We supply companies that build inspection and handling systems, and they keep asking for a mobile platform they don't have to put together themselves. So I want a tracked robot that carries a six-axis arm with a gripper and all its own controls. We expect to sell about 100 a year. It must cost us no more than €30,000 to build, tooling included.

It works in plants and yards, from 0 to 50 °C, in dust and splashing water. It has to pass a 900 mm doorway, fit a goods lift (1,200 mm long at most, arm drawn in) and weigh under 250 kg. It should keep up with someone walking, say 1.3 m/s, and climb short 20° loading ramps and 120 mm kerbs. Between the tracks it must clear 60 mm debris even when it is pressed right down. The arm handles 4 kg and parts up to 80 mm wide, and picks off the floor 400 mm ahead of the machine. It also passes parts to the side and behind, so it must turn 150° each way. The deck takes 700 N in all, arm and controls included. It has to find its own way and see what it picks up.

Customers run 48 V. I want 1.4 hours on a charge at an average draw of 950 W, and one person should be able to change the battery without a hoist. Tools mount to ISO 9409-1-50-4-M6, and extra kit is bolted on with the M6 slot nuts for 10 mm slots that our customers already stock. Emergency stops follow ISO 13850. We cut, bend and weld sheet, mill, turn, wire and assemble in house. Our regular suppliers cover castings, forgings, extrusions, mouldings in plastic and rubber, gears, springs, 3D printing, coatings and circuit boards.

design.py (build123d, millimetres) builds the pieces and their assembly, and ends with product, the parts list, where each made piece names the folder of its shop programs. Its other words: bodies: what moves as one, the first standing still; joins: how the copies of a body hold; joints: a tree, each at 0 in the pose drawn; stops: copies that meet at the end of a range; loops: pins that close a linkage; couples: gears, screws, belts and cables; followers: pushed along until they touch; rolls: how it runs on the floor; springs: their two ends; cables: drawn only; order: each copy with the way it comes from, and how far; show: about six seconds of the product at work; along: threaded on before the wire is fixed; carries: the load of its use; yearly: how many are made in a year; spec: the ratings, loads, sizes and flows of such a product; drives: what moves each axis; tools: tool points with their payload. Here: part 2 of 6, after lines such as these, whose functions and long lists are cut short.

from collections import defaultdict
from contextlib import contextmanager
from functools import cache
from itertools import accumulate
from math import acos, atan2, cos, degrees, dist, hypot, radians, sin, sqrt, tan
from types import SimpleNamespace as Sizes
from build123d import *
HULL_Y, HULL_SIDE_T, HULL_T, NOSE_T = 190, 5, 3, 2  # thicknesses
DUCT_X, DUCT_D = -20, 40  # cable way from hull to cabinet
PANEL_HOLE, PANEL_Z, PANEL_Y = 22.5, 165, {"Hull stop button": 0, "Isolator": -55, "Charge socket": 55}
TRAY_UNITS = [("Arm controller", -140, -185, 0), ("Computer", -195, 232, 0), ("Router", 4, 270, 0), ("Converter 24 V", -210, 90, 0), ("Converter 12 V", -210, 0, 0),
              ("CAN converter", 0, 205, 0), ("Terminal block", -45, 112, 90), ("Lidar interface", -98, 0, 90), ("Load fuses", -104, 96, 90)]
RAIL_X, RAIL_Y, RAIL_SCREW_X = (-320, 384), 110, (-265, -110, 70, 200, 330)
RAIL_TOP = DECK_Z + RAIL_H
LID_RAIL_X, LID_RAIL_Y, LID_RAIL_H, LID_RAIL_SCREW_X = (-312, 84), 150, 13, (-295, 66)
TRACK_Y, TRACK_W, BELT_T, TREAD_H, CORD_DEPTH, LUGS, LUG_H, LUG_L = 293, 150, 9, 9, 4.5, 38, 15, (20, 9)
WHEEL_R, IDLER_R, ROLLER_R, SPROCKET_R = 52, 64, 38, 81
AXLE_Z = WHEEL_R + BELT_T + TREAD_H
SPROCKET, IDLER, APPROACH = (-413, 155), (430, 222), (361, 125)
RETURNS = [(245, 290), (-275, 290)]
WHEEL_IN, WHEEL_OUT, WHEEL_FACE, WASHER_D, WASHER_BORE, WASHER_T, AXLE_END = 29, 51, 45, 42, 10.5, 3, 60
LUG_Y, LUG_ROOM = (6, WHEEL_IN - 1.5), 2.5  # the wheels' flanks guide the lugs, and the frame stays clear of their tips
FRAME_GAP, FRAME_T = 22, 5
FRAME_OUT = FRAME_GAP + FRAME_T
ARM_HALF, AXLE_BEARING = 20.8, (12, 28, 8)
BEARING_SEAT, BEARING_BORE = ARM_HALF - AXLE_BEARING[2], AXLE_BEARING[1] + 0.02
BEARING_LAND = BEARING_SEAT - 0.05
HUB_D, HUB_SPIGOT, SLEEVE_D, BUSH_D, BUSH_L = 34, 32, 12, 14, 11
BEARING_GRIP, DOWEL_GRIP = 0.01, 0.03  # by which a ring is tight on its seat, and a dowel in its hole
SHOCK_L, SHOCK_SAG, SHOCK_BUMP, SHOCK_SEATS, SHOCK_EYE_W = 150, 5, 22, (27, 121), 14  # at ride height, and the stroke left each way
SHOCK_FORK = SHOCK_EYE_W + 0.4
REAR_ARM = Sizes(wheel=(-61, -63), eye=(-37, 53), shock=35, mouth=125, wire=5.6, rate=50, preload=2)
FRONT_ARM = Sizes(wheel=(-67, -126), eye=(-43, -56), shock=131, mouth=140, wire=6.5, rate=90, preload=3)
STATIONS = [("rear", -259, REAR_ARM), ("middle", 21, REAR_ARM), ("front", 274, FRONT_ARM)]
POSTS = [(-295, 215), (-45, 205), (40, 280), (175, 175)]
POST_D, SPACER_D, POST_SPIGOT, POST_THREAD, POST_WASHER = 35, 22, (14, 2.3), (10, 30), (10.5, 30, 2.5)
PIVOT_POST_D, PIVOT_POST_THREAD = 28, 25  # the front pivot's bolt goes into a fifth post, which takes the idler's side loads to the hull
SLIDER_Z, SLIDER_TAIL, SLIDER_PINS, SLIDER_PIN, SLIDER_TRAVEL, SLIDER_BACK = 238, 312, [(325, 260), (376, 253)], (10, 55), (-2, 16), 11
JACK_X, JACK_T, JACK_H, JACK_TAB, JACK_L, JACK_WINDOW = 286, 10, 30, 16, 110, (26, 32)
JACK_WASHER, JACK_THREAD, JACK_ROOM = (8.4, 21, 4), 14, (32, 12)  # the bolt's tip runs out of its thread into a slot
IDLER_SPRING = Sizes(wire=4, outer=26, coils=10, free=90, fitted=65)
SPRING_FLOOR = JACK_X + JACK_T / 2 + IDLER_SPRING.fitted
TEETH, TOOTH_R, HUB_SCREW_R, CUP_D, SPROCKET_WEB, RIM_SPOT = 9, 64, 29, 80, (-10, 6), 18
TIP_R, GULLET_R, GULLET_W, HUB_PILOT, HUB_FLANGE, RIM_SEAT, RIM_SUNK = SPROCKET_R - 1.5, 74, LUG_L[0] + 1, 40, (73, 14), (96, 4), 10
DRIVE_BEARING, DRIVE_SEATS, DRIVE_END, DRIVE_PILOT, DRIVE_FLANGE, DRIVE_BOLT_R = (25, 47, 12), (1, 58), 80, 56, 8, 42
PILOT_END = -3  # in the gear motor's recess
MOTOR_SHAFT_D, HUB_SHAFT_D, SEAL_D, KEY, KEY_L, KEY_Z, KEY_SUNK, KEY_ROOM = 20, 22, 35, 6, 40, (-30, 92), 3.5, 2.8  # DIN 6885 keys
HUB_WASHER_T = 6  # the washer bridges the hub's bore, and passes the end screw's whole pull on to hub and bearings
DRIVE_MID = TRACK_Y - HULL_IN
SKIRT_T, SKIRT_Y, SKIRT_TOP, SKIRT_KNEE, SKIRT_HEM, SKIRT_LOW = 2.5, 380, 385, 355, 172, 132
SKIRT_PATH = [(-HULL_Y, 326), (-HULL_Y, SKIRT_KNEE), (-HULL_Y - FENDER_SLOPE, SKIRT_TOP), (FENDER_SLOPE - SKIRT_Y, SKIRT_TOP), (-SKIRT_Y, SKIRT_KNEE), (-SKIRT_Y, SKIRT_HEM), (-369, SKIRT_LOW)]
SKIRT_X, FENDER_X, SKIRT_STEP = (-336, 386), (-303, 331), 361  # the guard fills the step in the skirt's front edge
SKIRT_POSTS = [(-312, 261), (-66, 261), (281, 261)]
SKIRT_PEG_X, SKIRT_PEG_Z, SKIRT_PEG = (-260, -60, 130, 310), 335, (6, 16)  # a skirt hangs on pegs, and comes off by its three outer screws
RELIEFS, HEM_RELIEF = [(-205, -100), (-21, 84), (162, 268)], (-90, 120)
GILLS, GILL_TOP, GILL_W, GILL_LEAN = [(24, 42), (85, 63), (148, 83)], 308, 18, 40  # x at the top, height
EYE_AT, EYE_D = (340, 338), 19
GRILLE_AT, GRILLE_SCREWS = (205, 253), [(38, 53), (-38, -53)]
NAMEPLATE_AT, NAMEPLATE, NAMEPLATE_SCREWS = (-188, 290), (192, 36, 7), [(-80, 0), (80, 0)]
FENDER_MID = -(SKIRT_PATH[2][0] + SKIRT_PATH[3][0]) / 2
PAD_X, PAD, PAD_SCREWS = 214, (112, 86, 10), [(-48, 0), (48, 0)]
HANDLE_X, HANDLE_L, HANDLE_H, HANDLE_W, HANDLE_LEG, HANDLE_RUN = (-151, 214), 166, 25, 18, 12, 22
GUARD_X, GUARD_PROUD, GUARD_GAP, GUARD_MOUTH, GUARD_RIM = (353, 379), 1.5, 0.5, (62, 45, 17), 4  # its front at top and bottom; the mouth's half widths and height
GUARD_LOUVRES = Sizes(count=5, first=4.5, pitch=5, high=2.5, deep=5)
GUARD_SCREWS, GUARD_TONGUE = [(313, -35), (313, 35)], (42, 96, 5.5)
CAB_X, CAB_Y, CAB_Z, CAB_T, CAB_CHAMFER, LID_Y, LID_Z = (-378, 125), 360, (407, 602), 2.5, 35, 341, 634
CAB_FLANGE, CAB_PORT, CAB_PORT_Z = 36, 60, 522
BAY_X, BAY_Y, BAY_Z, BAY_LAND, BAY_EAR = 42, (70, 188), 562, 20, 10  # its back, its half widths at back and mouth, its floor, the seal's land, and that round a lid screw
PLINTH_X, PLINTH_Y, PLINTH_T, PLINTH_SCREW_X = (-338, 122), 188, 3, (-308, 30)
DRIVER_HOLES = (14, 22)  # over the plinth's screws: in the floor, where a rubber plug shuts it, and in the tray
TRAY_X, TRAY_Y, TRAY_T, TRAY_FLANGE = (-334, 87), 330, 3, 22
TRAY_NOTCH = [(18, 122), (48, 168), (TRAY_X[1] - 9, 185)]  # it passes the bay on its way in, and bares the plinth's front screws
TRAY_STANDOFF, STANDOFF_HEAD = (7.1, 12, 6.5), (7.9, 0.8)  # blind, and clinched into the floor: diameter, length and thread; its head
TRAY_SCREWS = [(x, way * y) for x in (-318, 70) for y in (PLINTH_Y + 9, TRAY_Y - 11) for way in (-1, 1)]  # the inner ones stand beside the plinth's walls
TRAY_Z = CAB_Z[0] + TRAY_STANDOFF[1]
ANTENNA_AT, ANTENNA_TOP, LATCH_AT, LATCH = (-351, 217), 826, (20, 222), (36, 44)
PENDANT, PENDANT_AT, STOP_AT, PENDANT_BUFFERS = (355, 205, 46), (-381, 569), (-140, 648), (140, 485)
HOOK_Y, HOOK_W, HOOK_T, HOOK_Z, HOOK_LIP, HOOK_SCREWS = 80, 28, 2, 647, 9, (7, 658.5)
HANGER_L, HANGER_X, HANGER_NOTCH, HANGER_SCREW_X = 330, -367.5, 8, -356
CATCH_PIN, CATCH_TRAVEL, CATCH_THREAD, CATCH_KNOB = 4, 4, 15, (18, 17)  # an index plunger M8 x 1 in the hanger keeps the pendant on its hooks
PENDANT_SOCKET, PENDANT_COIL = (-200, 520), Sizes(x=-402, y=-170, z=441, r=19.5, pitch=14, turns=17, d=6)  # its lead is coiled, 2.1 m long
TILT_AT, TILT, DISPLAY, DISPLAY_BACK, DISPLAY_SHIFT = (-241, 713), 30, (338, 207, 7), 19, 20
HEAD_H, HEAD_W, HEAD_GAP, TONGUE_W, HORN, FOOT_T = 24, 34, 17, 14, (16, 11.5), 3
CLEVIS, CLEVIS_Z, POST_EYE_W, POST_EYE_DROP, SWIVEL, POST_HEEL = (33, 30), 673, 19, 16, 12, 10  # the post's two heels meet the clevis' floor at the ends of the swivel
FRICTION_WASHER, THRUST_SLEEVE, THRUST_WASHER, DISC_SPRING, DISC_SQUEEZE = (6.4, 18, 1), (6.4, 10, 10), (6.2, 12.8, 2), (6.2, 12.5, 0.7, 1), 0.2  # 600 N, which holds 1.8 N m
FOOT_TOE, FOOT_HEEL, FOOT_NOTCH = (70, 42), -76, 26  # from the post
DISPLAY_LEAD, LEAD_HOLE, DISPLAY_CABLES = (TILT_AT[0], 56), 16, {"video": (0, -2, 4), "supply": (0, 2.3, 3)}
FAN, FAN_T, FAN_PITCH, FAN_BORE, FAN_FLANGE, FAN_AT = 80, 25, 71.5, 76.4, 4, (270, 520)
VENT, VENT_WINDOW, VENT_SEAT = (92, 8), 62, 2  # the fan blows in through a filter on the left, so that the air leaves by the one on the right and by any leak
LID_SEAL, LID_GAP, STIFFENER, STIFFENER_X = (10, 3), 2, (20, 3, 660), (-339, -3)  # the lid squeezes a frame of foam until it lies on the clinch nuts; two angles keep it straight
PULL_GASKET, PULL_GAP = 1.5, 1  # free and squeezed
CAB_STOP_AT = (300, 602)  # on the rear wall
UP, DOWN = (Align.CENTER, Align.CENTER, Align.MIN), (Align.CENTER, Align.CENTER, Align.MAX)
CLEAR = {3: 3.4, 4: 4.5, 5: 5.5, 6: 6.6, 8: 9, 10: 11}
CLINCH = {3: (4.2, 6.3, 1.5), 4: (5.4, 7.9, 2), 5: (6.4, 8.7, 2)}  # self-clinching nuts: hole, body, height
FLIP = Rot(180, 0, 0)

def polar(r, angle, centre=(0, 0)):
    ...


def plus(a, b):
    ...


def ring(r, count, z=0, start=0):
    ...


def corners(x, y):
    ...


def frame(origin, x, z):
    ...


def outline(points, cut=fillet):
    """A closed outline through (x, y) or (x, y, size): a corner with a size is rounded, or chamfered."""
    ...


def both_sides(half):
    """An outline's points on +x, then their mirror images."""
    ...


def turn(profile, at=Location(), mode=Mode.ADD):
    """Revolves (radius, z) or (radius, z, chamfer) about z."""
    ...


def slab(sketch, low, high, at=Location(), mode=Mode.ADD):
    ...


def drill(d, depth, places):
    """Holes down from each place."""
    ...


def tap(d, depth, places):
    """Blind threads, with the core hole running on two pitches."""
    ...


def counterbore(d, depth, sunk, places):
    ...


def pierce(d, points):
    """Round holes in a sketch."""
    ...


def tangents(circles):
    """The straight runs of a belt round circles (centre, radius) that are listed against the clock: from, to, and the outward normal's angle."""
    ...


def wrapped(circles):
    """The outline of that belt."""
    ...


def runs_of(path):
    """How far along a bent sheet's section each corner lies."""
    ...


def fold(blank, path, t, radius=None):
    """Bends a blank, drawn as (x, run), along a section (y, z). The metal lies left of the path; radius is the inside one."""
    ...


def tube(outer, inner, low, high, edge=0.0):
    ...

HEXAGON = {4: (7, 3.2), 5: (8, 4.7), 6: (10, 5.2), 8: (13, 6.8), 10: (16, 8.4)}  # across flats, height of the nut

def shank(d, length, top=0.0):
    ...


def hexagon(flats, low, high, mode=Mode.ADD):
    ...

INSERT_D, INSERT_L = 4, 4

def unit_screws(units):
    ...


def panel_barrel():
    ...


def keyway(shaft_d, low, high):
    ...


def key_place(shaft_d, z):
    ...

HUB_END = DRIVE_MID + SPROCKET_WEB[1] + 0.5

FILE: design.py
@cache
def make_drive_shaft():
    inner, seat, outer, step = MOTOR_SHAFT_D / 2 - 0.015, (DRIVE_BEARING[0] + BEARING_GRIP) / 2, HUB_SHAFT_D / 2 - 0.015, DRIVE_SEATS[1] + DRIVE_BEARING[2] - 0.5
    with BuildPart() as shaft:
        turn([(0, -55), (inner, -55, 1), (inner, -2), (14.5, -2), (14.5, DRIVE_SEATS[0]), (seat, DRIVE_SEATS[0]), (seat, step, 0.5), (outer, step), (outer, HUB_END - 1, 1), (0, HUB_END - 1)])
        with BuildSketch(key_place(MOTOR_SHAFT_D, KEY_Z[0]), key_place(HUB_SHAFT_D, KEY_Z[1])):
            SlotOverall(KEY_L, KEY)
        extrude(amount=KEY, mode=Mode.SUBTRACT)
        tap(10, 24, [(0, 0, HUB_END - 1)])
    return shaft.part


@cache
def make_drive_housing():
    bore, pilot, flange = (DRIVE_BEARING[1] - BEARING_GRIP) / 2, DRIVE_PILOT / 2 - 0.015, HULL_SIDE_T + DRIVE_FLANGE
    with BuildPart() as housing:
        turn([(bore, PILOT_END, 0.5), (pilot, PILOT_END, 0.5), (pilot, HULL_SIDE_T), (DRIVE_BOLT_R + 7.5, HULL_SIDE_T), (DRIVE_BOLT_R + 7.5, flange, 0.5), (30, flange),
              (30, DRIVE_END, 1), (bore, DRIVE_END, 0.5), (bore, DRIVE_SEATS[1]), (bore - 2.5, DRIVE_SEATS[1]), (bore - 2.5, DRIVE_SEATS[0] + DRIVE_BEARING[2]), (bore, DRIVE_SEATS[0] + DRIVE_BEARING[2])])
        drill(CLEAR[8], DRIVE_FLANGE, ring(DRIVE_BOLT_R, 4, flange, 45))
    return housing.part


@cache
def make_bearing_spacer():
    with BuildPart() as spacer:
        tube(31, DRIVE_BEARING[0] + 0.2, DRIVE_SEATS[0] + DRIVE_BEARING[2], DRIVE_SEATS[1], 0.3)
    return spacer.part


@cache
def make_shaft_seal():
    with BuildPart() as seal:
        turn([(SEAL_D / 2, 0), (DRIVE_BEARING[1] / 2 + 0.02, 0), (DRIVE_BEARING[1] / 2 + 0.02, 7), (SEAL_D / 2 + 1, 7), (SEAL_D / 2, 2)])
    return seal.part


@cache
def make_sprocket_hub():
    start, pilot, seat = DRIVE_SEATS[1] + DRIVE_BEARING[2], HUB_PILOT / 2 - 0.025, DRIVE_MID + SPROCKET_WEB[0]
    with BuildPart() as hub:
        turn([(HUB_SHAFT_D / 2, start, 0.5), (SEAL_D / 2, start, 1.5), (SEAL_D / 2, seat - HUB_FLANGE[1]), (HUB_FLANGE[0] / 2, seat - HUB_FLANGE[1], 0.5), (HUB_FLANGE[0] / 2, seat, 0.5), (pilot, seat),
              (pilot, HUB_END, 0.5), (HUB_SHAFT_D / 2, HUB_END, 0.5)])
        keyway(HUB_SHAFT_D, start, HUB_END)
        drill(8, HUB_FLANGE[1], ring(HUB_SCREW_R, 4, seat, 45))
    return hub.part


@cache
def make_sprocket_washer():
    with BuildPart() as washer:
        tube(WASHER_D, WASHER_BORE, 0, HUB_WASHER_T)
    return washer.part


def sprocket_teeth():
    with BuildSketch() as shape:
        Circle(TIP_R)
        with PolarLocations(GULLET_R + 10, TEETH, start_angle=90 + 180 / TEETH):
            SlotCenterToCenter(20, GULLET_W, mode=Mode.SUBTRACT)
        fillet([v for v in shape.vertices() if hypot(v.X, v.Y) > TIP_R - 0.01 and abs(v.Y) > 0.01], 2)
    return shape.sketch


@cache
def make_sprocket():
    """The teeth and the inner of the two rims that carry the track; z = 0 is the track's middle."""
    cup, spigot, top = CUP_D / 2, RIM_SEAT[0] / 2 - 0.05, WHEEL_IN + RIM_SEAT[1] - 0.5
    with BuildPart() as sprocket:
        turn([(0, -WHEEL_OUT), (SPROCKET_R, -WHEEL_OUT, 2), (SPROCKET_R, -WHEEL_IN, SPROCKET_R - TIP_R), (spigot, -WHEEL_IN), (spigot, top, 0.5), (0, top)])
        slab(sprocket_teeth(), -WHEEL_IN, WHEEL_IN)
        turn([(0, -WHEEL_OUT), (cup, -WHEEL_OUT), (cup, SPROCKET_WEB[0]), (HUB_PILOT / 2, SPROCKET_WEB[0]), (HUB_PILOT / 2, SPROCKET_WEB[1]), (cup, SPROCKET_WEB[1]), (cup, top), (0, top)], mode=Mode.SUBTRACT)
        drill(CLEAR[8], SPROCKET_WEB[1] - SPROCKET_WEB[0], ring(HUB_SCREW_R, 4, SPROCKET_WEB[1], 45))
        tap(6, 11, ring(TOOTH_R, TEETH, WHEEL_IN, 90))
    return sprocket.part


@cache
def make_sprocket_rim():
    with BuildPart() as rim:
        turn([(RIM_SEAT[0] / 2, WHEEL_IN, 0.5), (SPROCKET_R, WHEEL_IN, SPROCKET_R - TIP_R), (SPROCKET_R, WHEEL_OUT, 2), (CUP_D / 2, WHEEL_OUT, 2), (CUP_D / 2, WHEEL_IN + RIM_SEAT[1]), (RIM_SEAT[0] / 2, WHEEL_IN + RIM_SEAT[1])])
        counterbore(6, WHEEL_OUT - WHEEL_IN, RIM_SUNK, ring(TOOTH_R, TEETH, WHEEL_OUT, 90))
        drill(RIM_SPOT, 2, ring(TOOTH_R, TEETH, WHEEL_OUT, 90))
    return rim.part


# ---------------------------------------------------------------- track and running gear
def pivot_of(x, arm):
    return (x - arm.wheel[0], AXLE_Z - arm.wheel[1])


def anchor_of(arm):
    """The shock's upper eye, from the arm's pivot."""
    return polar(SHOCK_L, arm.shock, arm.eye)


def swing_range(arm):
    """How far an arm swings down and up until its shock is at an end of its stroke."""
    a, b = hypot(*arm.eye), hypot(*anchor_of(arm))
    corner = lambda c: degrees(acos((a * a + b * b - c * c) / (2 * a * b)))
    return [round(corner(SHOCK_L) - corner(SHOCK_L - stroke), 2) for stroke in (-SHOCK_SAG, SHOCK_BUMP)]


def track_wheels(grow=0):
    """What the track lies on, against the clock."""
    wheels = [(SPROCKET, SPROCKET_R), ((STATIONS[0][1], AXLE_Z), WHEEL_R), ((STATIONS[2][1], AXLE_Z), WHEEL_R), (APPROACH, ROLLER_R), (IDLER, IDLER_R), *[(p, ROLLER_R) for p in RETURNS]]
    return [(centre, r + grow) for centre, r in wheels]


def track_places(count):
    """Places at even steps along the track's cord line, on its inner face, with z outward. The first lies between two teeth of the sprocket."""
    wheels, stretches = track_wheels(CORD_DEPTH), []
    runs = tangents(wheels)
    for (centre, r), before, run in zip(wheels, [runs[-1], *runs], runs):
        stretches += [(radians((run[2] - before[2]) % 360) * r, centre, r, before[2]), (dist(run[0], run[1]), run[0], 0, run[2])]
    length, places = sum(s[0] for s in stretches), []
    first = radians((190 - runs[-1][2]) % 360) * wheels[0][1]
    for k in range(count):
        s = (first + k * length / count) % length
        for long, point, r, normal in stretches:
            if s <= long:
                normal += degrees(s / r) if r else 0
                point = polar(r, normal, point) if r else polar(s, normal + 90, point)
                places.append(frame(polar(-CORD_DEPTH, normal, point), polar(1, normal + 90), polar(1, normal)))
                break
            s -= long
    return places


@cache
def make_track():
    edge, places = TRACK_W / 2, track_places(2 * LUGS)
    with BuildPart() as long_blocks:
        for way in (-1, 1):
            extrude(Pos(0, 0, BELT_T - 4) * outline([(-12, way * edge), (12, way * edge), (12, way * 52), (24, way * 30), (6, way * 26), (-12, way * 50)]), TREAD_H + 4, taper=14)
    with BuildPart() as short_blocks:
        extrude(Pos(0, 0, BELT_T - 4) * outline([(2, -22), (18, -22), (32, 0), (18, 22), (2, 22), (14, 0)]), TREAD_H + 4, taper=14)
        for way in (-1, 1):
            extrude(Pos(0, 0, BELT_T - 4) * outline([(-9, way * edge), (9, way * edge), (9, way * 56), (-9, way * 60)]), TREAD_H + 1, taper=14)
    with BuildPart() as lugs:
        for way in (-1, 1):
            slab(outline(both_sides([(LUG_L[0] / 2, 4), (LUG_L[0] / 2, 0), (LUG_L[1] / 2, -LUG_H)])), *sorted(way * y for y in LUG_Y), Plane.XZ.location)
    with BuildPart() as track:
        slab(wrapped(track_wheels(BELT_T)) - wrapped(track_wheels()), -edge, edge)
        add([at * solid for k, at in enumerate(places) for solid in (short_blocks.solids() if k % 2 else long_blocks.solids() + lugs.solids())])
        slab(wrapped(track_wheels(BELT_T + TREAD_H + 10)) - wrapped(track_wheels(BELT_T + TREAD_H - 0.02)), -edge - 1, edge + 1, mode=Mode.SUBTRACT)
    return track.part


@cache
def make_frame_plate():
    """One of the two plates inside each track; the notch at the front leaves the spring in view."""
    boss, (front, rear) = ROLLER_R - LUG_H - LUG_ROOM, RETURNS
    with BuildPart() as plate:
        with BuildSketch():
            add(outline([(-327, 198, 20), (-230, 112, 20), (-172, 112, 20), (-140, 140, 30), (20, 140, 30), (52, 112, 20), (108, 112, 20), (205, 142, 20), (236, 174, 10), (266, 206, 10), (322, 172, 10),
                         polar(boss, 195, APPROACH), polar(boss, 0, APPROACH), (386, 165, 30), (408, 226, 10), (404, 262, 12), (300, 292, 20), polar(boss, 70, front), (front[0] - 30, 300, 20),
                         (rear[0] + 30, 300, 20), polar(boss, 125, rear), (-327, 268, 20)]))
            with Locations(APPROACH, *RETURNS):
                Circle(boss)
            add(wrapped(track_wheels(-LUG_H - LUG_ROOM + 0.2)), mode=Mode.INTERSECT)
            pierce(POST_SPIGOT[0] + 0.2, POSTS)
            pierce(HUB_SPIGOT + 0.2, [APPROACH, *RETURNS])
            pierce(CLEAR[5], SKIRT_POSTS)
            for _, x, arm in STATIONS:
                pierce(8.3, [pivot_of(x, arm), plus(pivot_of(x, arm), anchor_of(arm))])
                if arm is REAR_ARM:
                    with Locations(polar(48, arm.shock, plus(pivot_of(x, arm), arm.eye))):
                        SlotCenterToCenter(96, 28, rotation=arm.shock, mode=Mode.SUBTRACT)
            with Locations(*[(x + (SLIDER_TRAVEL[1] - SLIDER_BACK - 0.15) / 2, z) for x, z in SLIDER_PINS]):  # the idler goes right back to change a track
                SlotCenterToCenter(SLIDER_TRAVEL[1] + SLIDER_BACK - 0.15, SLIDER_PIN[0] + 0.3, mode=Mode.SUBTRACT)
            with Locations((JACK_X, SLIDER_Z)):
                Rectangle(JACK_T + 0.3, JACK_TAB + 0.3, mode=Mode.SUBTRACT)
            with Locations((JACK_X - JACK_T - JACK_WINDOW[0] / 2, SLIDER_Z - 2)):  # a spanner reaches the jack's head
                RectangleRounded(*JACK_WINDOW, 5, mode=Mode.SUBTRACT)
        extrude(amount=FRAME_T / 2, both=True)
    return plate.part


POST_L = TRACK_Y - FRAME_OUT - HULL_Y


def spigoted(d, bore, low, high):
    """The section of a post whose ends enter two plates."""
    r, long = POST_SPIGOT[0] / 2, POST_SPIGOT[1]
    return [(bore / 2, low - long), (r, low - long, 0.5), (r, low), (d / 2, low, 0.5), (d / 2, high, 0.5), (r, high), (r, high + long, 0.5), (bore / 2, high + long)]


@cache
def make_frame_post():
    with BuildPart() as post:
        turn(spigoted(POST_D, 0, 0, POST_L))
        tap(*POST_THREAD, [Pos(0, 0, -POST_SPIGOT[1]) * FLIP, Pos(0, 0, POST_L + POST_SPIGOT[1])])
    return post.part


@cache
def make_pivot_post():
    with BuildPart() as post:
        turn([(0, 0), (PIVOT_POST_D / 2, 0, 0.5), (PIVOT_POST_D / 2, POST_L, 0.5), (0, POST_L)])
        tap(10, PIVOT_POST_THREAD, [FLIP])
        tap(8, PIVOT_POST_THREAD, [Pos(0, 0, POST_L)])
    return post.part


@cache
def make_frame_spacer():
    with BuildPart() as spacer:
        turn(spigoted(SPACER_D, CLEAR[10], -FRAME_GAP, FRAME_GAP))
    return spacer.part


SKIRT_POST_L = SKIRT_Y - SKIRT_T - TRACK_Y - FRAME_OUT


@cache
def make_skirt_post():
    with BuildPart() as post:
        turn([(0, 0), (7, 0, 0.5), (7, SKIRT_POST_L, 0.5), (0, SKIRT_POST_L)])
        tap(5, 12, [FLIP, Pos(0, 0, SKIRT_POST_L)])
    return post.part


def bearing_seats(at, half):
    r, land = BEARING_BORE / 2, AXLE_BEARING[1] / 2 - 1.5
    turn([(0, -half), (r, -half), (r, -BEARING_LAND), (land, -BEARING_LAND), (land, BEARING_LAND), (r, BEARING_LAND), (r, half), (0, half)], Pos(*at), Mode.SUBTRACT)


def swing_arm(arm, shape):
    with BuildPart() as lever:
        slab(shape, -ARM_HALF, ARM_HALF)
        bearing_seats(arm.wheel, ARM_HALF)
        drill(BUSH_D, 2 * ARM_HALF, [(0, 0, ARM_HALF)])
        drill(8.1, 2 * ARM_HALF, [(*arm.eye, ARM_HALF)])
        with BuildSketch(frame(polar(-12, arm.mouth, arm.eye), polar(1, arm.mouth + 90), polar(1, arm.mouth))):
            SlotOverall(46, SHOCK_FORK)
        extrude(amount=40, mode=Mode.SUBTRACT)
    return lever.part


@cache
def make_swing_arm():
    with BuildSketch() as shape:
        add(wrapped([((0, 0), 15), (REAR_ARM.wheel, 20)]))
        add(wrapped([((0, 0), 15), (REAR_ARM.eye, 11)]))
        fillet(shape.vertices().sort_by_distance((-24, 0, 0))[0], 12)
    return swing_arm(REAR_ARM, shape.sketch)


@cache
def make_front_swing_arm():
    return swing_arm(FRONT_ARM, wrapped([((0, 0), 15), (plus(FRONT_ARM.eye, (2, -2)), 14), (FRONT_ARM.wheel, 20)]))


@cache
def make_pivot_bush():
    with BuildPart() as bush:
        turn([(SLEEVE_D / 2, -BUSH_L), (BUSH_D / 2 + 0.015, -BUSH_L, 0.5), (BUSH_D / 2 + 0.015, 0), (10, 0), (10, 1), (SLEEVE_D / 2, 1)])
    return bush.part


@cache
def make_pivot_sleeve(length=2 * FRAME_GAP):
    with BuildPart() as sleeve:
        tube(SLEEVE_D - 0.05, 8.2, -length / 2, length / 2, 0.3)
    return sleeve.part


@cache
def make_roller_hub():
    r, land, end = BEARING_BORE / 2, AXLE_BEARING[1] / 2 - 1.5, FRAME_OUT - 0.5
    half = [(land, BEARING_LAND), (r, BEARING_LAND), (r, end, 0.4), (HUB_SPIGOT / 2, end, 0.4), (HUB_SPIGOT / 2, FRAME_GAP), (HUB_D / 2, FRAME_GAP)]
    with BuildPart() as hub:
        turn([*half, *[(p[0], -p[1], *p[2:]) for p in half[::-1]]])
    return hub.part


@cache
def make_idler_slider():
    from_idler, half = lambda x, z, *size: (x - IDLER[0], z - IDLER[1], *size), FRAME_GAP - 0.2
    with BuildPart() as slider:
        with BuildSketch():
            add(outline([from_idler(SLIDER_TAIL, SLIDER_Z - 18, 3), (-60, -2, 40), (-4, -21, 20), (21, -21, 19), (21, 29, 24), (-30, 38, 40), (-95, 49, 15), from_idler(SLIDER_TAIL, SLIDER_Z + 33, 6)]))
            pierce(SLIDER_PIN[0] - DOWEL_GRIP, [from_idler(*p) for p in SLIDER_PINS])
            with Locations(from_idler(SPRING_FLOOR + JACK_THREAD + JACK_ROOM[0] / 2, SLIDER_Z)):
                SlotOverall(*JACK_ROOM, mode=Mode.SUBTRACT)
        extrude(amount=half, both=True)
        bearing_seats((0, 0), half)
        drill(IDLER_SPRING.outer + 1, SPRING_FLOOR - SLIDER_TAIL, [Pos(*from_idler(SLIDER_TAIL, SLIDER_Z)) * Rot(0, -90, 0)])
        drill(8, JACK_THREAD + JACK_ROOM[1] / 2, [Pos(*from_idler(SPRING_FLOOR, SLIDER_Z)) * Rot(0, -90, 0)])
    return slider.part


@cache
def make_idler_spring():
    with BuildPart() as spring:
        tube(IDLER_SPRING.outer, IDLER_SPRING.outer - 2 * IDLER_SPRING.wire, 0, IDLER_SPRING.fitted)
    return spring.part


@cache
def make_jack_plate():
    with BuildPart() as plate:
        with BuildSketch():
            Rectangle(2 * FRAME_GAP, JACK_H)
            Rectangle(2 * FRAME_OUT - 1, JACK_TAB)
            pierce(CLEAR[8], [(0, 0)])
        extrude(amount=JACK_T / 2, both=True)
    return plate.part


@cache
def make_axle():
    seat = (AXLE_BEARING[0] + BEARING_GRIP) / 2
    half = [(8, BEARING_SEAT), (seat, BEARING_SEAT), (seat, WHEEL_FACE - 4, 0.5), (5, WHEEL_FACE - 4), (5, AXLE_END, 1), (0, AXLE_END)]
    with BuildPart() as axle:
        turn([*half, *[(p[0], -p[1], *p[2:]) for p in half[::-1]]])
    return axle.part

def wheel(r, holes=None):
    bore = AXLE_BEARING[0] / 2 + 0.015
    with BuildPart() as disc:
        turn([(bore, ARM_HALF, 0.3), (8.5, ARM_HALF), (8.5, WHEEL_IN), (r, WHEEL_IN, 1.5), (r, WHEEL_OUT, 1.5), (r - 5, WHEEL_OUT), (r - 8, WHEEL_FACE), (bore, WHEEL_FACE)])
        if holes:
            drill(holes[1], WHEEL_FACE, ring(holes[0], 6, WHEEL_FACE, 30))
    return disc.part


@cache
def make_road_wheel():
    return wheel(WHEEL_R, (33, 14))


@cache
def make_idler_wheel():
    return wheel(IDLER_R, (43, 16))


@cache
def make_roller():
    return wheel(ROLLER_R)


@cache
def make_wheel_washer():
    with BuildPart() as washer:
        tube(WASHER_D, WASHER_BORE, 0, WASHER_T)
    return washer.part


# A coil-over shock lies along z from its upper eye; the eyes' axes are y, and each turns on a steel sleeve.
PISTON_Z = 64  # the face that tops out


@cache
def make_shock_body():
    with BuildPart() as body:
        turn([(0, 0), (7, 0), (7, SHOCK_SEATS[0] - 5), (18, SHOCK_SEATS[0] - 5), (18, SHOCK_SEATS[0]), (11, SHOCK_SEATS[0]), (11, 85, 1), (4.05, 85),
              (4.05, PISTON_Z + SHOCK_SAG), (8.05, PISTON_Z + SHOCK_SAG), (8.05, 32), (0, 32)])
        Cylinder(10, 16, rotation=(90, 0, 0))
        Cylinder(8.5, 2 * FRAME_GAP - 0.4, rotation=(90, 0, 0))
        Cylinder(SLEEVE_D / 2, 2 * FRAME_GAP, rotation=(90, 0, 0), mode=Mode.SUBTRACT)
    return body.part


@cache
def make_shock_rod():
    stop = 85 + SHOCK_BUMP
    with BuildPart() as rod:
        turn([(0, PISTON_Z - 6), (8, PISTON_Z - 6), (8, PISTON_Z), (4, PISTON_Z), (4, stop), (9, stop), (11, SHOCK_SEATS[1]), (18, SHOCK_SEATS[1]), (18, SHOCK_SEATS[1] + 4), (6, SHOCK_SEATS[1] + 6), (6, SHOCK_L), (0, SHOCK_L)])
        with Locations((0, 0, SHOCK_L)):
            Cylinder(10, SHOCK_EYE_W, rotation=(90, 0, 0))
            Cylinder(SLEEVE_D / 2, SHOCK_EYE_W, rotation=(90, 0, 0), mode=Mode.SUBTRACT)
    return rod.part


@cache
def make_shock_spring(wire):
    coil, turns, length = 14.75, 8, SHOCK_SEATS[1] - SHOCK_SEATS[0]
    with BuildPart() as spring:
        with BuildLine():
            path = Helix((length - wire) / turns, length - wire, coil, center=(0, 0, wire / 2))
        with BuildSketch(Plane(origin=path @ 0, z_dir=path % 0)):
            Circle(wire / 2)
        sweep(path=path, is_frenet=True)
    return spring.part


# ---------------------------------------------------------------- skirts: the right one is drawn, the left is its mirror image
SKIRT_RUNS = runs_of(SKIRT_PATH)


def down_skirt(x, z, *size):
    """A point of the skirt's upright face, in the blank."""
    return (x, SKIRT_RUNS[4] + SKIRT_KNEE - z, *size)


def along_fender(x, y):
    """A point of the skirt's top, y out from its middle."""
    return (x, (SKIRT_RUNS[2] + SKIRT_RUNS[3]) / 2 + y)


HANDLE_SCREWS = [(x + way * (HANDLE_L - HANDLE_LEG) / 2, SKIRT_RUNS[3] + HANDLE_RUN) for x in HANDLE_X for way in (-1, 1)]
TRIM_SCREWS = [*[down_skirt(*plus(GRILLE_AT, p)) for p in GRILLE_SCREWS], *[down_skirt(*plus(NAMEPLATE_AT, p)) for p in NAMEPLATE_SCREWS], *[along_fender(PAD_X + dx, dy) for dx, dy in PAD_SCREWS]]


def skirt_outline():
    r = SKIRT_RUNS
    return outline([(FENDER_X[0], 0, 4), (SKIRT_STEP, 0, 4), (SKIRT_STEP, r[1] + 3), (FENDER_X[1], r[2] - 3), (FENDER_X[1], r[3] + 3), (SKIRT_STEP, r[4] - 3), (SKIRT_STEP, r[4] + 2.5), (SKIRT_X[1], r[4] + 2.5),
                    (SKIRT_X[1], r[4] + 5), (233, r[5]), (198, r[6], 25), (-94, r[6], 60), down_skirt(SKIRT_X[0], 203, 28), (SKIRT_X[0], r[4] - 3), (FENDER_X[0], r[3] + 3)])


@cache
def make_right_skirt():
    with BuildSketch() as blank:
        add(skirt_outline())
        for (start, end), run in [*[(span, SKIRT_RUNS[k]) for span in RELIEFS for k in (3, 4)], (HEM_RELIEF, SKIRT_RUNS[5])]:  # relief slots along the bends
            with Locations(((start + end) / 2, run)):
                Rectangle(end - start, 4.2, mode=Mode.SUBTRACT)
        for x, high in GILLS:
            back = high * tan(radians(GILL_LEAN))
            add(outline([down_skirt(x, GILL_TOP, 1.5), down_skirt(x + GILL_W, GILL_TOP, 1.5), down_skirt(x + GILL_W - back, GILL_TOP - high, 1.5), down_skirt(x - back, GILL_TOP - high, 1.5)]), mode=Mode.SUBTRACT)
        pierce(EYE_D, [down_skirt(*EYE_AT)])
        pierce(CLEAR[5] + 0.5, [down_skirt(*p) for p in SKIRT_POSTS] + HANDLE_SCREWS)
        pierce(CLEAR[3], TRIM_SCREWS)
        pierce(SKIRT_PEG[0] + 0.4, [(x, SKIRT_PEG_Z - SKIRT_PATH[0][1]) for x in SKIRT_PEG_X])
        pierce(4, [along_fender(*p) for p in GUARD_SCREWS])
    with BuildPart() as skirt:
        fold(blank.sketch, SKIRT_PATH, SKIRT_T)
    return skirt.part


@cache
def make_left_skirt():
    with BuildPart() as skirt:
        add(mirror(make_right_skirt(), Plane.XZ, mode=Mode.PRIVATE))
    return skirt.part


@cache
def make_right_edge_trim():
    """A U-section of 1.2 wall, pushed over the skirt's lower edge."""
    wall, edge = 1.2, Pos(0, -SKIRT_RUNS[4]) * skirt_outline()
    face = outline([(-500, 8.5), (500, 8.5), (500, 400), (-500, 400)])
    with BuildSketch() as band:
        add(offset(edge, wall, mode=Mode.PRIVATE))
        add(offset(edge, -5.5, mode=Mode.PRIVATE), mode=Mode.SUBTRACT)
        add(face, mode=Mode.INTERSECT)
    with BuildPart() as sheet:
        fold(edge & outline([(-500, 0), (500, 0), (500, 400), (-500, 400)]), SKIRT_PATH[4:], SKIRT_T)
    with BuildPart() as trim:
        fold(band.sketch, [(y - wall, z) for y, z in SKIRT_PATH[4:]], SKIRT_T + 2 * wall, 1.3)
        add(sheet.part, mode=Mode.SUBTRACT)
    return trim.part


@cache
def make_left_edge_trim():
    with BuildPart() as trim:
        add(mirror(make_right_edge_trim(), Plane.XZ, mode=Mode.PRIVATE))
    return trim.part


INSERT_HOLE = INSERT_L + 1.5


@cache
def make_right_grille():
    half = [(8, 59, 3), (72, 59, 3), (79, 45, 3)]
    shape = outline([*half, *[(-x, -y, r) for x, y, r in half]])
    with BuildSketch() as waves:
        for k in range(-7, 8):
            with Locations(Pos(*polar(10 * k, 50)) * Rot(0, 0, -32)):
                add(outline([(-45, -1), (-14, -1), (-4, -4), (6, -4), (16, -1), (45, -1), (45, 4), (15, 4), (5, 1), (-3, 1), (-13, 4), (-45, 4)]))
        add(offset(outline([p[:2] for p in half] + [(-x, -y) for x, y, _ in half]), -10, mode=Mode.PRIVATE), mode=Mode.INTERSECT)
    with BuildPart() as grille:
        slab(shape, 0, 9)
        chamfer(grille.faces().sort_by(Axis.Z)[-1].edges(), 2)
        slab(waves.sketch, 3, 9, mode=Mode.SUBTRACT)
        drill(INSERT_D, INSERT_HOLE, [Pos(*p) * FLIP for p in GRILLE_SCREWS])
    return grille.part


@cache
def make_left_grille():
    with BuildPart() as grille:
        add(mirror(make_right_grille(), Plane.XZ, mode=Mode.PRIVATE))
    return grille.part


@cache
def make_nameplate():
    with BuildPart() as plate:
        with BuildSketch():
            RectangleRounded(*NAMEPLATE[:2], 4)
        extrude(amount=NAMEPLATE[2])
        chamfer(plate.faces().sort_by(Axis.Z)[-1].edges(), 1.5)
        drill(INSERT_D, INSERT_HOLE, [Pos(*p) * FLIP for p in NAMEPLATE_SCREWS])
    return plate.part


@cache
def make_step_pad():
    with BuildPart() as pad:
        slab(outline([(*p, 10) for p in both_sides([(PAD[0] / 2, -PAD[1] / 2), (PAD[0] / 2, PAD[1] / 2)])], chamfer), 0, PAD[2])
        chamfer(pad.faces().sort_by(Axis.Z)[-1].edges(), 6)
        with BuildSketch(Plane.XZ):  # louvre ribs
            with Locations((0, PAD[2])):
                with GridLocations(9.5, 0, 9, 1):
                    add(outline([(-4, 0), (2.5, -4), (4, -4), (4, 0)]))
        extrude(amount=PAD[1] / 2 - 9, both=True, mode=Mode.SUBTRACT)
        drill(INSERT_D, INSERT_HOLE, [Pos(*p) * FLIP for p in PAD_SCREWS])
    return pad.part


@cache
def make_fender_guard():
    """A louvred arch that carries the fender's section on to the skirt's step; y = 0 is the fender's middle."""
    low, top, reach, louvres = SKIRT_KNEE, SKIRT_TOP + GUARD_PROUD, SKIRT_Y - FENDER_MID - GUARD_GAP, GUARD_LOUVRES
    back, heel, (brow, toe), knee = FENDER_X[1] + GUARD_GAP, SKIRT_STEP + GUARD_GAP, GUARD_X, low + 2.5
    arch = lambda inset: outline(both_sides([(reach - inset, low), (reach - inset, knee - 0.4 * inset), (reach - top + knee - 0.4 * inset, top - inset)]))
    front, side = Plane.YZ.location, Plane.XZ.location
    with BuildPart() as grooves:
        with BuildSketch() as slats:
            with Locations(*[(0, low + louvres.first + k * louvres.pitch) for k in range(louvres.count)]):
                Rectangle(2 * reach, louvres.high, align=(Align.CENTER, Align.MIN))
            add(arch(GUARD_RIM), mode=Mode.INTERSECT)
        slab(slats.sketch, back, toe, front)
        slab(outline([(back, top), (brow - louvres.deep, top), (toe - louvres.deep, knee), (back, knee)]), -reach, reach, side, Mode.SUBTRACT)
    with BuildPart() as guard:
        slab(arch(0), back, toe, front)
        slab(outline([(back, top), (brow, top), (toe, knee), (toe, low), (heel, low), (heel, low + 2), (back, SKIRT_TOP - SKIRT_T)]), -reach - 1, reach + 1, side, Mode.INTERSECT)
        slab(outline(both_sides([(GUARD_MOUTH[0], low), (GUARD_MOUTH[1], low + GUARD_MOUTH[2])])), back, toe, front, Mode.SUBTRACT)
        add(grooves.part, mode=Mode.SUBTRACT)
        with Locations((GUARD_SCREWS[0][0] + 12, 0, SKIRT_TOP - SKIRT_T)):  # tongue under the skirt
            Box(*GUARD_TONGUE, align=DOWN)
        drill(CLEAR[4], GUARD_TONGUE[2], [(*p, SKIRT_TOP - SKIRT_T) for p in GUARD_SCREWS])
    return guard.part


@cache
def make_handle():
    end, inner = HANDLE_L / 2, HANDLE_L / 2 - HANDLE_LEG
    with BuildPart() as handle:
        slab(outline(both_sides([(inner, HANDLE_H - 8, 6), (inner, 0), (end, 0), (end, HANDLE_H, 14)])), -HANDLE_W / 2, HANDLE_W / 2)
        tap(5, 11, [Pos(way * (end + inner) / 2, 0) * Rot(90, 0, 0) for way in (-1, 1)])
    return handle.part


# ---------------------------------------------------------------- cabinet: welded aluminium sheet
PLINTH_PATH = [(-PLINTH_Y, CAB_Z[0]), (-PLINTH_Y, RAIL_TOP), (PLINTH_Y, RAIL_TOP), (PLINTH_Y, CAB_Z[0])]
LID_PATH = [(CAB_Y, CAB_Z[1] + 1.5), (LID_Y, LID_Z), (-LID_Y, LID_Z), (-CAB_Y, CAB_Z[1] + 1.5)]
LID_LEAN, LID_UNDERSIDE = atan2(CAB_Y - LID_Y, LID_Z - LID_PATH[0][1]), LID_Z - CAB_T
WALL_TOP, WALL_Y = LID_UNDERSIDE - LID_GAP, CAB_Y - CAB_T


def under_slope(depth, z):
    """The point (y, z) that lies so deep under the lid's sloping side."""
    return (LID_Y + (LID_Z - z) * tan(LID_LEAN) - depth / cos(LID_LEAN), z)


# The tub's walls end in lips under the lid's slopes. With the flanges of front and back, and the corners welded shut, they are the seal's land
LIP_DEPTH = CAB_T + LID_GAP
LIP_KNEE = LID_PATH[0][1] - LIP_DEPTH / sin(LID_LEAN)
TUB_PATH = both_sides([(CAB_Y, CAB_Z[0]), (CAB_Y, LIP_KNEE), under_slope(LIP_DEPTH, WALL_TOP - 2)][::-1])[::-1]
SEAL_PATH = both_sides([under_slope(LIP_DEPTH, WALL_TOP - 17), under_slope(LIP_DEPTH, WALL_TOP)])[::-1]
WALL_KNEE, WALL_SHOULDER, FLANGE_Y = LIP_KNEE - CAB_T * tan(LID_LEAN / 2), under_slope(LIP_DEPTH + CAB_T, WALL_TOP - 6)[0], LID_Y - 4
FRONT_PATH = [(CAB_X[1], CAB_Z[0] + CAB_T), (CAB_X[1], WALL_TOP), (BAY_X - BAY_LAND, WALL_TOP)]
REAR_PATH = [(CAB_X[0] + CAB_FLANGE, WALL_TOP), (CAB_X[0], WALL_TOP), (CAB_X[0], CAB_Z[0] + CAB_CHAMFER), (CAB_X[0] + CAB_CHAMFER - 2, CAB_Z[0] + 2)]
PLINTH_SCREWS = [(x, y) for x in PLINTH_SCREW_X for y in (-RAIL_Y, RAIL_Y)]
FRONT_NUTS = [(y, runs_of(FRONT_PATH)[1] + CAB_X[1] - LID_RAIL_SCREW_X[1]) for y in (-LID_RAIL_Y, LID_RAIL_Y)]
BACK_NUTS = [(y, runs_of(REAR_PATH)[1] - HANGER_SCREW_X + CAB_X[0]) for y in (-HOOK_Y, HOOK_Y)]
LID_NUTS = [(LID_RAIL_SCREW_X[0], runs_of(LID_PATH)[-1] / 2 + y) for y in (-LID_RAIL_Y, LID_RAIL_Y)]
FAN_SCREWS = corners(FAN_PITCH / 2, FAN_PITCH / 2)
TRAY_PATH = [(TRAY_X[0], TRAY_Z + TRAY_FLANGE), (TRAY_X[0], TRAY_Z), (TRAY_X[1], TRAY_Z), (TRAY_X[1], TRAY_Z + TRAY_FLANGE)]


BAY_SLANT = atan2(CAB_X[1] - BAY_X, BAY_Y[1] - BAY_Y[0])


def bay_line(inset, x):
    """One half of the bay's outline, so far into the cabinet: where its slanted side reaches x, and its back corner."""
    corner = (BAY_X - inset, BAY_Y[0] + inset * tan(BAY_SLANT / 2))
    return [(x, corner[1] + (x - corner[0]) / tan(BAY_SLANT)), corner]


BAY_MOUTH, BAY_CORNER = bay_line(0, CAB_X[1] - CAB_T)
BAY_PATH = [(-BAY_MOUTH[1], BAY_MOUTH[0]), (-BAY_CORNER[1], BAY_X), BAY_CORNER[::-1], BAY_MOUTH[::-1]][::-1]
BAY_H = WALL_TOP - CAB_T - BAY_Z


def across_sheet(path, points):
    """Points (x, y) of the middle face of a symmetric bent sheet, in its blank."""
    way = 1 if path[-1][0] > path[0][0] else -1
    return [(x, runs_of(path)[-1] / 2 + way * y) for x, y in points]


def mirrored_blank(path, one_edge, other_edge):
    """A blank that is the same on both sides of its middle, from the points (x, run) along the first half of each edge."""
    whole = lambda points: [*points, *[(p[0], runs_of(path)[-1] - p[1], *p[2:]) for p in points[::-1]]]
    return outline(whole(one_edge) + whole(other_edge)[::-1])


@cache
def make_cabinet_tub():
    wall = runs_of(TUB_PATH)[2]
    rear = [(CAB_X[0], 0), (CAB_X[0], wall - CAB_CHAMFER), (CAB_X[0] + CAB_CHAMFER - 6, wall - 6)]
    with BuildSketch() as blank:
        add(mirrored_blank(TUB_PATH, rear, [(CAB_X[1], 0)]))
        pierce(DRIVER_HOLES[0], across_sheet(TUB_PATH, PLINTH_SCREWS))
        pierce(TRAY_STANDOFF[0], across_sheet(TUB_PATH, TRAY_SCREWS))
        pierce(CAB_PORT, across_sheet(TUB_PATH, [(DUCT_X, 0)]))
    with BuildPart() as tub:
        fold(blank.sketch, TUB_PATH, CAB_T)
    return tub.part


@cache
def make_cabinet_plinth():
    wall = runs_of(PLINTH_PATH)[1]
    with BuildSketch() as blank:
        add(mirrored_blank(PLINTH_PATH, [(PLINTH_X[0], 0), (PLINTH_X[0] + wall - 7, wall - 7)], [(PLINTH_X[1], 0)]))
        pierce(CLEAR[6] + 0.4, across_sheet(PLINTH_PATH, PLINTH_SCREWS))
        pierce(DUCT_D, across_sheet(PLINTH_PATH, [(DUCT_X, 0)]))
    with BuildPart() as plinth:
        fold(blank.sketch, PLINTH_PATH, PLINTH_T)
    return plinth.part


@cache
def make_cabinet_front():
    """Its flange runs on round the bay."""
    top = runs_of(FRONT_PATH)[1]
    on_flange = lambda x, y, *size: (y, top + CAB_X[1] - x, *size)
    land, edge = bay_line(BAY_LAND, CAB_X[1] - CAB_FLANGE), bay_line(0, CAB_X[1] - 6)
    with BuildSketch() as blank:
        add(outline(both_sides([(WALL_Y, 0, CAB_T), (WALL_Y, WALL_KNEE - FRONT_PATH[0][1], CAB_T), (WALL_SHOULDER, top - 6), (FLANGE_Y, top - 6), (FLANGE_Y, top + CAB_FLANGE, 4), *[on_flange(*p, 10) for p in land]])))
        with Locations(*[(y, run - BAY_EAR) for y, run in FRONT_NUTS]):
            SlotCenterToCenter(2 * BAY_EAR, 2 * BAY_EAR, rotation=90)
        add(outline(both_sides([(BAY_MOUTH[1], BAY_Z - FRONT_PATH[0][1]), (BAY_MOUTH[1], top + 6), on_flange(*edge[0]), on_flange(*edge[1], CAB_T)])), mode=Mode.SUBTRACT)
        pierce(CAB_PORT, [(0, CAB_PORT_Z - FRONT_PATH[0][1])])
        pierce(CLINCH[5][0], FRONT_NUTS)
    with BuildPart() as wall:
        fold(blank.sketch, FRONT_PATH, CAB_T)
    return wall.part


@cache
def make_bay_wall():
    """x is its height; the top corners clear the front wall's bend"""
    with BuildPart() as wall:
        fold(mirrored_blank(BAY_PATH, [(0, 0)], [(BAY_H - 4, 0), (BAY_H, 4)]), BAY_PATH, CAB_T)
    return wall.part


@cache
def make_bay_floor():
    """It stands out behind the bay's wall, for the weld"""
    mouth, corner = bay_line(2 * CAB_T, BAY_MOUTH[0])
    with BuildPart() as floor:
        slab(outline([(x, y, *size) for y, x, *size in both_sides([(mouth[1], mouth[0]), (mouth[1] - 4, mouth[0] - 4), (corner[1], corner[0], 5)])]), -CAB_T, 0)
    return floor.part


@cache
def make_cabinet_back():
    _, top, _, end = runs_of(REAR_PATH)
    on_wall = lambda y, z: (-y, top + WALL_TOP - z)
    with BuildSketch() as blank:
        add(outline(both_sides([(FLANGE_Y, 0, 4), (FLANGE_Y, top + 6), (WALL_SHOULDER, top + 6), (WALL_Y, top + WALL_TOP - WALL_KNEE, CAB_T), (WALL_Y, end - 8), (WALL_Y - 3, end - 3)])))
        pierce(CLINCH[5][0], BACK_NUTS)
        for vent in (on_wall(way * FAN_AT[0], FAN_AT[1]) for way in (-1, 1)):  # slots too narrow for a finger
            pierce(CLEAR[4], [plus(vent, p) for p in FAN_SCREWS])
            for down in range(-30, 31, 10):
                with Locations(plus(vent, (0, down))):
                    SlotOverall(2 * sqrt((FAN_BORE / 2) ** 2 - down ** 2), 6, mode=Mode.SUBTRACT)
        pierce(PANEL_HOLE, [on_wall(*PENDANT_SOCKET), on_wall(*CAB_STOP_AT)])
        for y in (-ANTENNA_AT[1], ANTENNA_AT[1]):  # clear of the antennas' nuts
            with Locations((y, 0)):
                SlotOverall(2 * (top - ANTENNA_AT[0] + CAB_X[0] + 12), 26, rotation=90, mode=Mode.SUBTRACT)
    with BuildPart() as wall:
        fold(blank.sketch, REAR_PATH, CAB_T)
    return wall.part


@cache
def make_cabinet_lid():
    pair = lambda x, y: across_sheet(LID_PATH, [(x, -y), (x, y)])
    with BuildSketch() as blank:
        add(mirrored_blank(LID_PATH, [(CAB_X[0], 0, 3)], [(CAB_X[1], 0, 3), *[(x, runs_of(LID_PATH)[-1] / 2 - y, CAB_T) for x, y in bay_line(0, CAB_X[1])]]))
        pierce(CLEAR[5] + 0.5, pair(LID_RAIL_SCREW_X[1], LID_RAIL_Y) + pair(HANGER_SCREW_X, HOOK_Y) + pair(TILT_AT[0], CLEVIS_SCREWS[1]))
        pierce(CLINCH[5][0], LID_NUTS)
        pierce(8.5, pair(*ANTENNA_AT))
        pierce(LEAD_HOLE, across_sheet(LID_PATH, [DISPLAY_LEAD]))  # the display's lead
        with Locations(*pair(*LATCH_AT)):
            RectangleRounded(LATCH[0] - 5.7, LATCH[1] - 5.7, 2, mode=Mode.SUBTRACT)
    with BuildPart() as lid:
        fold(blank.sketch, LID_PATH, CAB_T)
    return lid.part


@cache
def make_cabinet_tray():
    """Its two long edges are folded up, and carry the units to the standoffs."""
    on_tray = lambda points: [(-y, TRAY_FLANGE + x - TRAY_X[0]) for x, y in points]
    with BuildSketch() as blank:
        add(outline(both_sides([(TRAY_Y, 0, 6), (TRAY_Y, runs_of(TRAY_PATH)[-1], 6)])))
        pierce(CLEAR[5], on_tray(TRAY_SCREWS))
        add(outline(both_sides(on_tray([*TRAY_NOTCH, (TRAY_X[1] + 2 * TRAY_FLANGE, TRAY_NOTCH[-1][1])]))), mode=Mode.SUBTRACT)
        pierce(DRIVER_HOLES[1], on_tray(PLINTH_SCREWS[:2]))
        pierce(CLINCH[4][0], on_tray(unit_screws(TRAY_UNITS)))
        pierce(CAB_PORT + 20, on_tray([(DUCT_X, 0)]))
    with BuildPart() as tray:
        fold(blank.sketch, TRAY_PATH, TRAY_T)
    return tray.part


@cache
def make_lid_seal():
    """A closed frame of foam strip, outside the lid's screws; the lid squeezes it by a third"""
    width, t = LID_SEAL
    front = lambda inset: [(x, runs_of(SEAL_PATH)[-1] / 2 - y) for x, y in bay_line(2 * CAB_T + inset, CAB_X[1] - 2 * CAB_T - inset)]
    border = lambda inset: mirrored_blank(SEAL_PATH, [(CAB_X[0] + 2 * CAB_T + inset, inset)], [(CAB_X[1] - 2 * CAB_T - inset, inset), *front(inset)])
    with BuildPart() as seal:
        fold(border(0) - border(width), SEAL_PATH, t)
    return seal.part


@cache
def make_lid_stiffener():
    leg, t, length = STIFFENER
    with BuildPart() as angle:
        slab(outline([(0, 0), (leg, 0), (leg, t), (t, t), (t, leg), (0, leg)]), 0, length)
    return angle.part


@cache
def make_vent_filter():
    """Its louvres slope down and out; the mat behind them is left out"""
    side, t = VENT
    with BuildPart() as vent:
        with BuildSketch():
            RectangleRounded(side, side, 5)
            Rectangle(VENT_WINDOW, VENT_WINDOW + 6, mode=Mode.SUBTRACT)
        extrude(amount=t)
        with Locations((0, 0, t / 2)):
            with GridLocations(0, 9, 1, 7):
                Box(VENT_WINDOW + 1, 1.5, t + 1, rotation=(-40, 0, 0))
        counterbore(4, t, t - VENT_SEAT, [(*p, t) for p in FAN_SCREWS])
    return vent.part


@cache
def make_tray_standoff():
    """Its hexagonal head, which the press sinks flush into the sheet, lies on the sheet here"""
    d, length, depth = TRAY_STANDOFF
    with BuildPart() as post:
        Cylinder(d / 2, length, align=UP)
        hexagon(STANDOFF_HEAD[0], -STANDOFF_HEAD[1], 0)
        drill(5, depth, [(0, 0, length)])
    return post.part


@cache
def make_blanking_plug():
    r = DRIVER_HOLES[0] / 2
    with BuildPart() as plug:
        turn([(0, -2), (r, -2), (r + 1.2, 0), (r, 0), (r, CAB_T), (r + 3, CAB_T), (r + 3, CAB_T + 2), (2.5, CAB_T + 2), (2.5, CAB_T + 12), (0, CAB_T + 12)])
    return plug.part


@cache
def make_pull_gasket():
    with BuildPart() as gasket:
        with BuildSketch():
            RectangleRounded(*LATCH, 3)
            RectangleRounded(LATCH[0] - 6, LATCH[1] - 6, 2, mode=Mode.SUBTRACT)
        extrude(amount=PULL_GASKET)
    return gasket.part


@cache
def make_lid_pull():
    with BuildPart() as pull:
        with BuildSketch():
            RectangleRounded(*LATCH, 3)
        extrude(amount=2)
        with BuildSketch():
            RectangleRounded(LATCH[0] - 6, LATCH[1] - 6, 2)
        extrude(amount=-14)
        with Locations((-4, 0, 2)):
            Box(LATCH[0] - 20, LATCH[1] - 14, 13, align=DOWN, mode=Mode.SUBTRACT)
        wall = LATCH[1] / 2 - 3
        for way in (-1, 1):  # two leaves snap under the lid
            slab(outline([(way * y, z) for y, z in ((wall - 2.4, -12), (wall + 1, -12), (wall + 1, -0.5), (wall - 2.4, -0.5))]), -6, 6, Plane.YZ.location, Mode.SUBTRACT)
            slab(outline([(way * y, z) for y, z in ((wall - 1.2, -12), (wall, -12), (wall, -7), (wall + 0.7, -CAB_T - PULL_GAP), (wall - 1.2, -CAB_T - PULL_GAP))]), -5, 5, Plane.YZ.location)
    return pull.part


@cache
def make_fan():
    """It blows toward -z."""
    with BuildPart() as fan:
        with BuildSketch(Plane.XY, Plane.XY.offset(FAN_T - FAN_FLANGE)):
            RectangleRounded(FAN, FAN, 4)
            pierce(FAN_BORE, [(0, 0)])
            pierce(4.3, FAN_SCREWS)
        extrude(amount=FAN_FLANGE)
        tube(FAN - 0.4, FAN_BORE, 0, FAN_T)
        Cylinder(17.5, FAN_T - 2, align=UP)
        with PolarLocations(FAN_BORE / 4, 4):  # struts
            Box(FAN_BORE / 2 + 1, 3, 3, align=UP)
        with Locations(*[Rot(0, 0, 360 * k / 7) * Pos(26, 0, 13) for k in range(7)]):  # blades
            Box(20, 18, 1.2, rotation=(45, 0, 0))
    return fan.part


@cache
def make_antenna():
    top = ANTENNA_TOP - LID_Z
    with BuildPart() as whip:
        turn([(0, -12), (4, -12), (4, 0), (6.5, 0), (6.5, 5), (4.5, 7), (4.5, 36), (7, 40), (7, top, 1.5), (0, top)])
    return whip.part


# The pendant's z points rearward from its back, its y up.
def pendant_outline(inset):
    return outline([(*p, 22) for p in both_sides([(PENDANT[0] / 2 - inset, inset - PENDANT[1] / 2), (PENDANT[0] / 2 - inset, PENDANT[1] / 2 - inset)])], chamfer)


PENDANT_SCREWS = [(side * HOOK_Y + way * HOOK_SCREWS[0], HOOK_SCREWS[1] - PENDANT_AT[1]) for side in (-1, 1) for way in (-1, 1)]


@cache
def make_pendant_back():
    with BuildPart() as back:
        extrude(Pos(0, 0, 12) * pendant_outline(0), -12, taper=25)
        drill(4, 8, [Pos(*p) * FLIP for p in PENDANT_SCREWS])
        drill(CATCH_PIN + 0.6, CATCH_TRAVEL + 1, [Pos(0, HOOK_Z - PENDANT_AT[1]) * FLIP])
    return back.part


@cache
def make_pendant_bumper():
    with BuildPart() as bumper:
        slab(pendant_outline(0), 12, PENDANT[2] - 8)
    return bumper.part


@cache
def make_pendant_face():
    with BuildPart() as face:
        extrude(Pos(0, 0, PENDANT[2] - 8) * pendant_outline(0), 8, taper=20)
        with Locations((-25, 0, PENDANT[2])):  # touch screen
            Box(250, 165, 1.5, align=DOWN, mode=Mode.SUBTRACT)
    return face.part


@cache
def make_pendant_stop_button():
    with BuildPart() as button:
        turn([(0, 0), (10, 0), (10, 8), (14, 9), (14, 22), (10, 27), (0, 28)])
    return button.part


HOOK_PATH = [(PENDANT_AT[0], HOOK_SCREWS[1] + 6.5), (PENDANT_AT[0], HOOK_Z), (HANGER_X + 2 * HOOK_T, HOOK_Z), (HANGER_X + 2 * HOOK_T, HOOK_Z - HOOK_LIP)]
HANGER_PATH = [(HANGER_X, HOOK_Z + HANGER_NOTCH), (HANGER_X, LID_Z), (HANGER_SCREW_X + 10, LID_Z)]


@cache
def make_pendant_hook():
    with BuildSketch() as blank:
        add(outline(both_sides([(HOOK_W / 2, 0, 3), (HOOK_W / 2, runs_of(HOOK_PATH)[-1], 3)])))
        pierce(CLEAR[4], [(way * HOOK_SCREWS[0], HOOK_PATH[0][1] - HOOK_SCREWS[1]) for way in (-1, 1)])
    with BuildPart() as hook:
        fold(blank.sketch, HOOK_PATH, HOOK_T)
    return hook.part


@cache
def make_pendant_hanger():
    """An angle along the lid's rear edge, with a notch for each hook."""
    end, half = runs_of(HANGER_PATH)[-1], HOOK_W / 2 + 0.5
    with BuildSketch() as blank:
        add(outline(both_sides([(HOOK_Y - half - 2, 0), (HOOK_Y - half, HANGER_NOTCH), (HOOK_Y + half, HANGER_NOTCH), (HOOK_Y + half + 2, 0), (HANGER_L / 2, 0, 4), (HANGER_L / 2, end, 4)])))
        pierce(CLEAR[5], [(y, end - HANGER_PATH[-1][0] + HANGER_SCREW_X) for y in (-HOOK_Y, HOOK_Y)])
        pierce(8.2, [(0, HANGER_NOTCH)])
    with BuildPart() as hanger:
        fold(blank.sketch, HANGER_PATH, HOOK_T)
    return hanger.part


@cache
def make_catch_body():
    bore = CATCH_PIN / 2 + 0.03
    with BuildPart() as body:
        hexagon(10, 0, 5)
        shank(8, CATCH_THREAD)
        turn([(0, -CATCH_THREAD), (bore, -CATCH_THREAD), (bore, -11), (3, -11), (3, CATCH_TRAVEL - 9), (bore, CATCH_TRAVEL - 9), (bore, 5), (0, 5)], mode=Mode.SUBTRACT)
    return body.part


@cache
def make_catch_pin():
    """Its spring, inside the body, pushes it out."""
    r, tip, knob, top = CATCH_PIN / 2, -CATCH_THREAD - CATCH_TRAVEL, CATCH_KNOB[0] / 2, 5.3 + CATCH_KNOB[1]
    with BuildPart() as pin:
        turn([(0, tip), (r, tip, 0.3), (r, -11), (2.9, -11), (2.9, -9), (r, -9), (r, 5.3), (0.6 * knob, 5.3), (0.6 * knob, top - 11), (knob, top - 7), (knob, top, 3), (0, top)])
    return pin.part


@cache
def make_catch_nut():
    with BuildPart() as nut:
        hexagon(HEXAGON[8][0], 0, 4)
        drill(8, 4, [(0, 0, 4)])
    return nut.part


@cache
def make_pendant_buffer():
    with BuildPart() as buffer:
        Cone(4.2, 5, CAB_X[0] - PENDANT_AT[0], align=DOWN)
    return buffer.part


PLUG_MOUTH = (0, 26, 17)  # where the lead leaves the angled plug


@cache
def make_pendant_socket():
    with BuildPart() as socket:
        panel_barrel()
        turn([(0, 5), (11, 5), (11, 26, 3), (0, 26)])
        turn([(0, 0), (7, 0, 2), (7, -PLUG_MOUTH[1]), (0, -PLUG_MOUTH[1])], Pos(*PLUG_MOUTH) * Rot(-90, 0, 0))
    return socket.part


# ---------------------------------------------------------------- display on a mount with two friction knuckles: the origin is the tilt axis, along z
FOOT_TOP = LID_Z + FOOT_T
CLEVIS_SCREWS, CLEVIS_BORE = (-8, 8), THRUST_WASHER[1] + 0.2
HEAD_SLOT = (-TONGUE_W / 2 - FRICTION_WASHER[2] - 0.2, TONGUE_W / 2 + FRICTION_WASHER[2])  # the sprung washer stands clear of its cheek
CLEVIS_SLOT = (-POST_EYE_W / 2 - FRICTION_WASHER[2], POST_EYE_W / 2 + FRICTION_WASHER[2] + 0.2)


@cache
def make_display_foot():
    with BuildPart() as foot:
        with BuildSketch():
            x, y = FOOT_TOE
            add(outline([(FOOT_HEEL, -y, 4), (x, -y, 2), (FOOT_NOTCH, 0, 10), (x, y, 2), (FOOT_HEEL, y, 4)]))
            pierce(CLEAR[5], [(0, y) for y in CLEVIS_SCREWS])
        extrude(amount=FOOT_T)
    return foot.part

def arched(r, low):
    with BuildSketch() as shape:
        Circle(r)
        add(outline(both_sides([(r, 0), (r, low)])))
        add(outline(both_sides([(r, low), (r, low - r)])), mode=Mode.SUBTRACT)
    return shape.sketch


@cache
def make_display_clevis():
    """z runs along its cross screw, which is tapped into one cheek; the springs lie in the other."""
    long, r, low = CLEVIS[0], CLEVIS[1] / 2, FOOT_TOP - CLEVIS_Z
    with BuildPart() as clevis:
        slab(arched(r, low), -long / 2, long / 2)
        slab(outline(both_sides([(r + 1, -POST_EYE_DROP), (r + 1, r + 1)])), *CLEVIS_SLOT, mode=Mode.SUBTRACT)
        drill(6, long, [(0, 0, long / 2)])
        drill(CLEVIS_BORE, long / 2, [(0, 0, long / 2)])
        tap(5, 13, [Pos(x, low) * Rot(90, 0, 0) for x in CLEVIS_SCREWS])
    return clevis.part
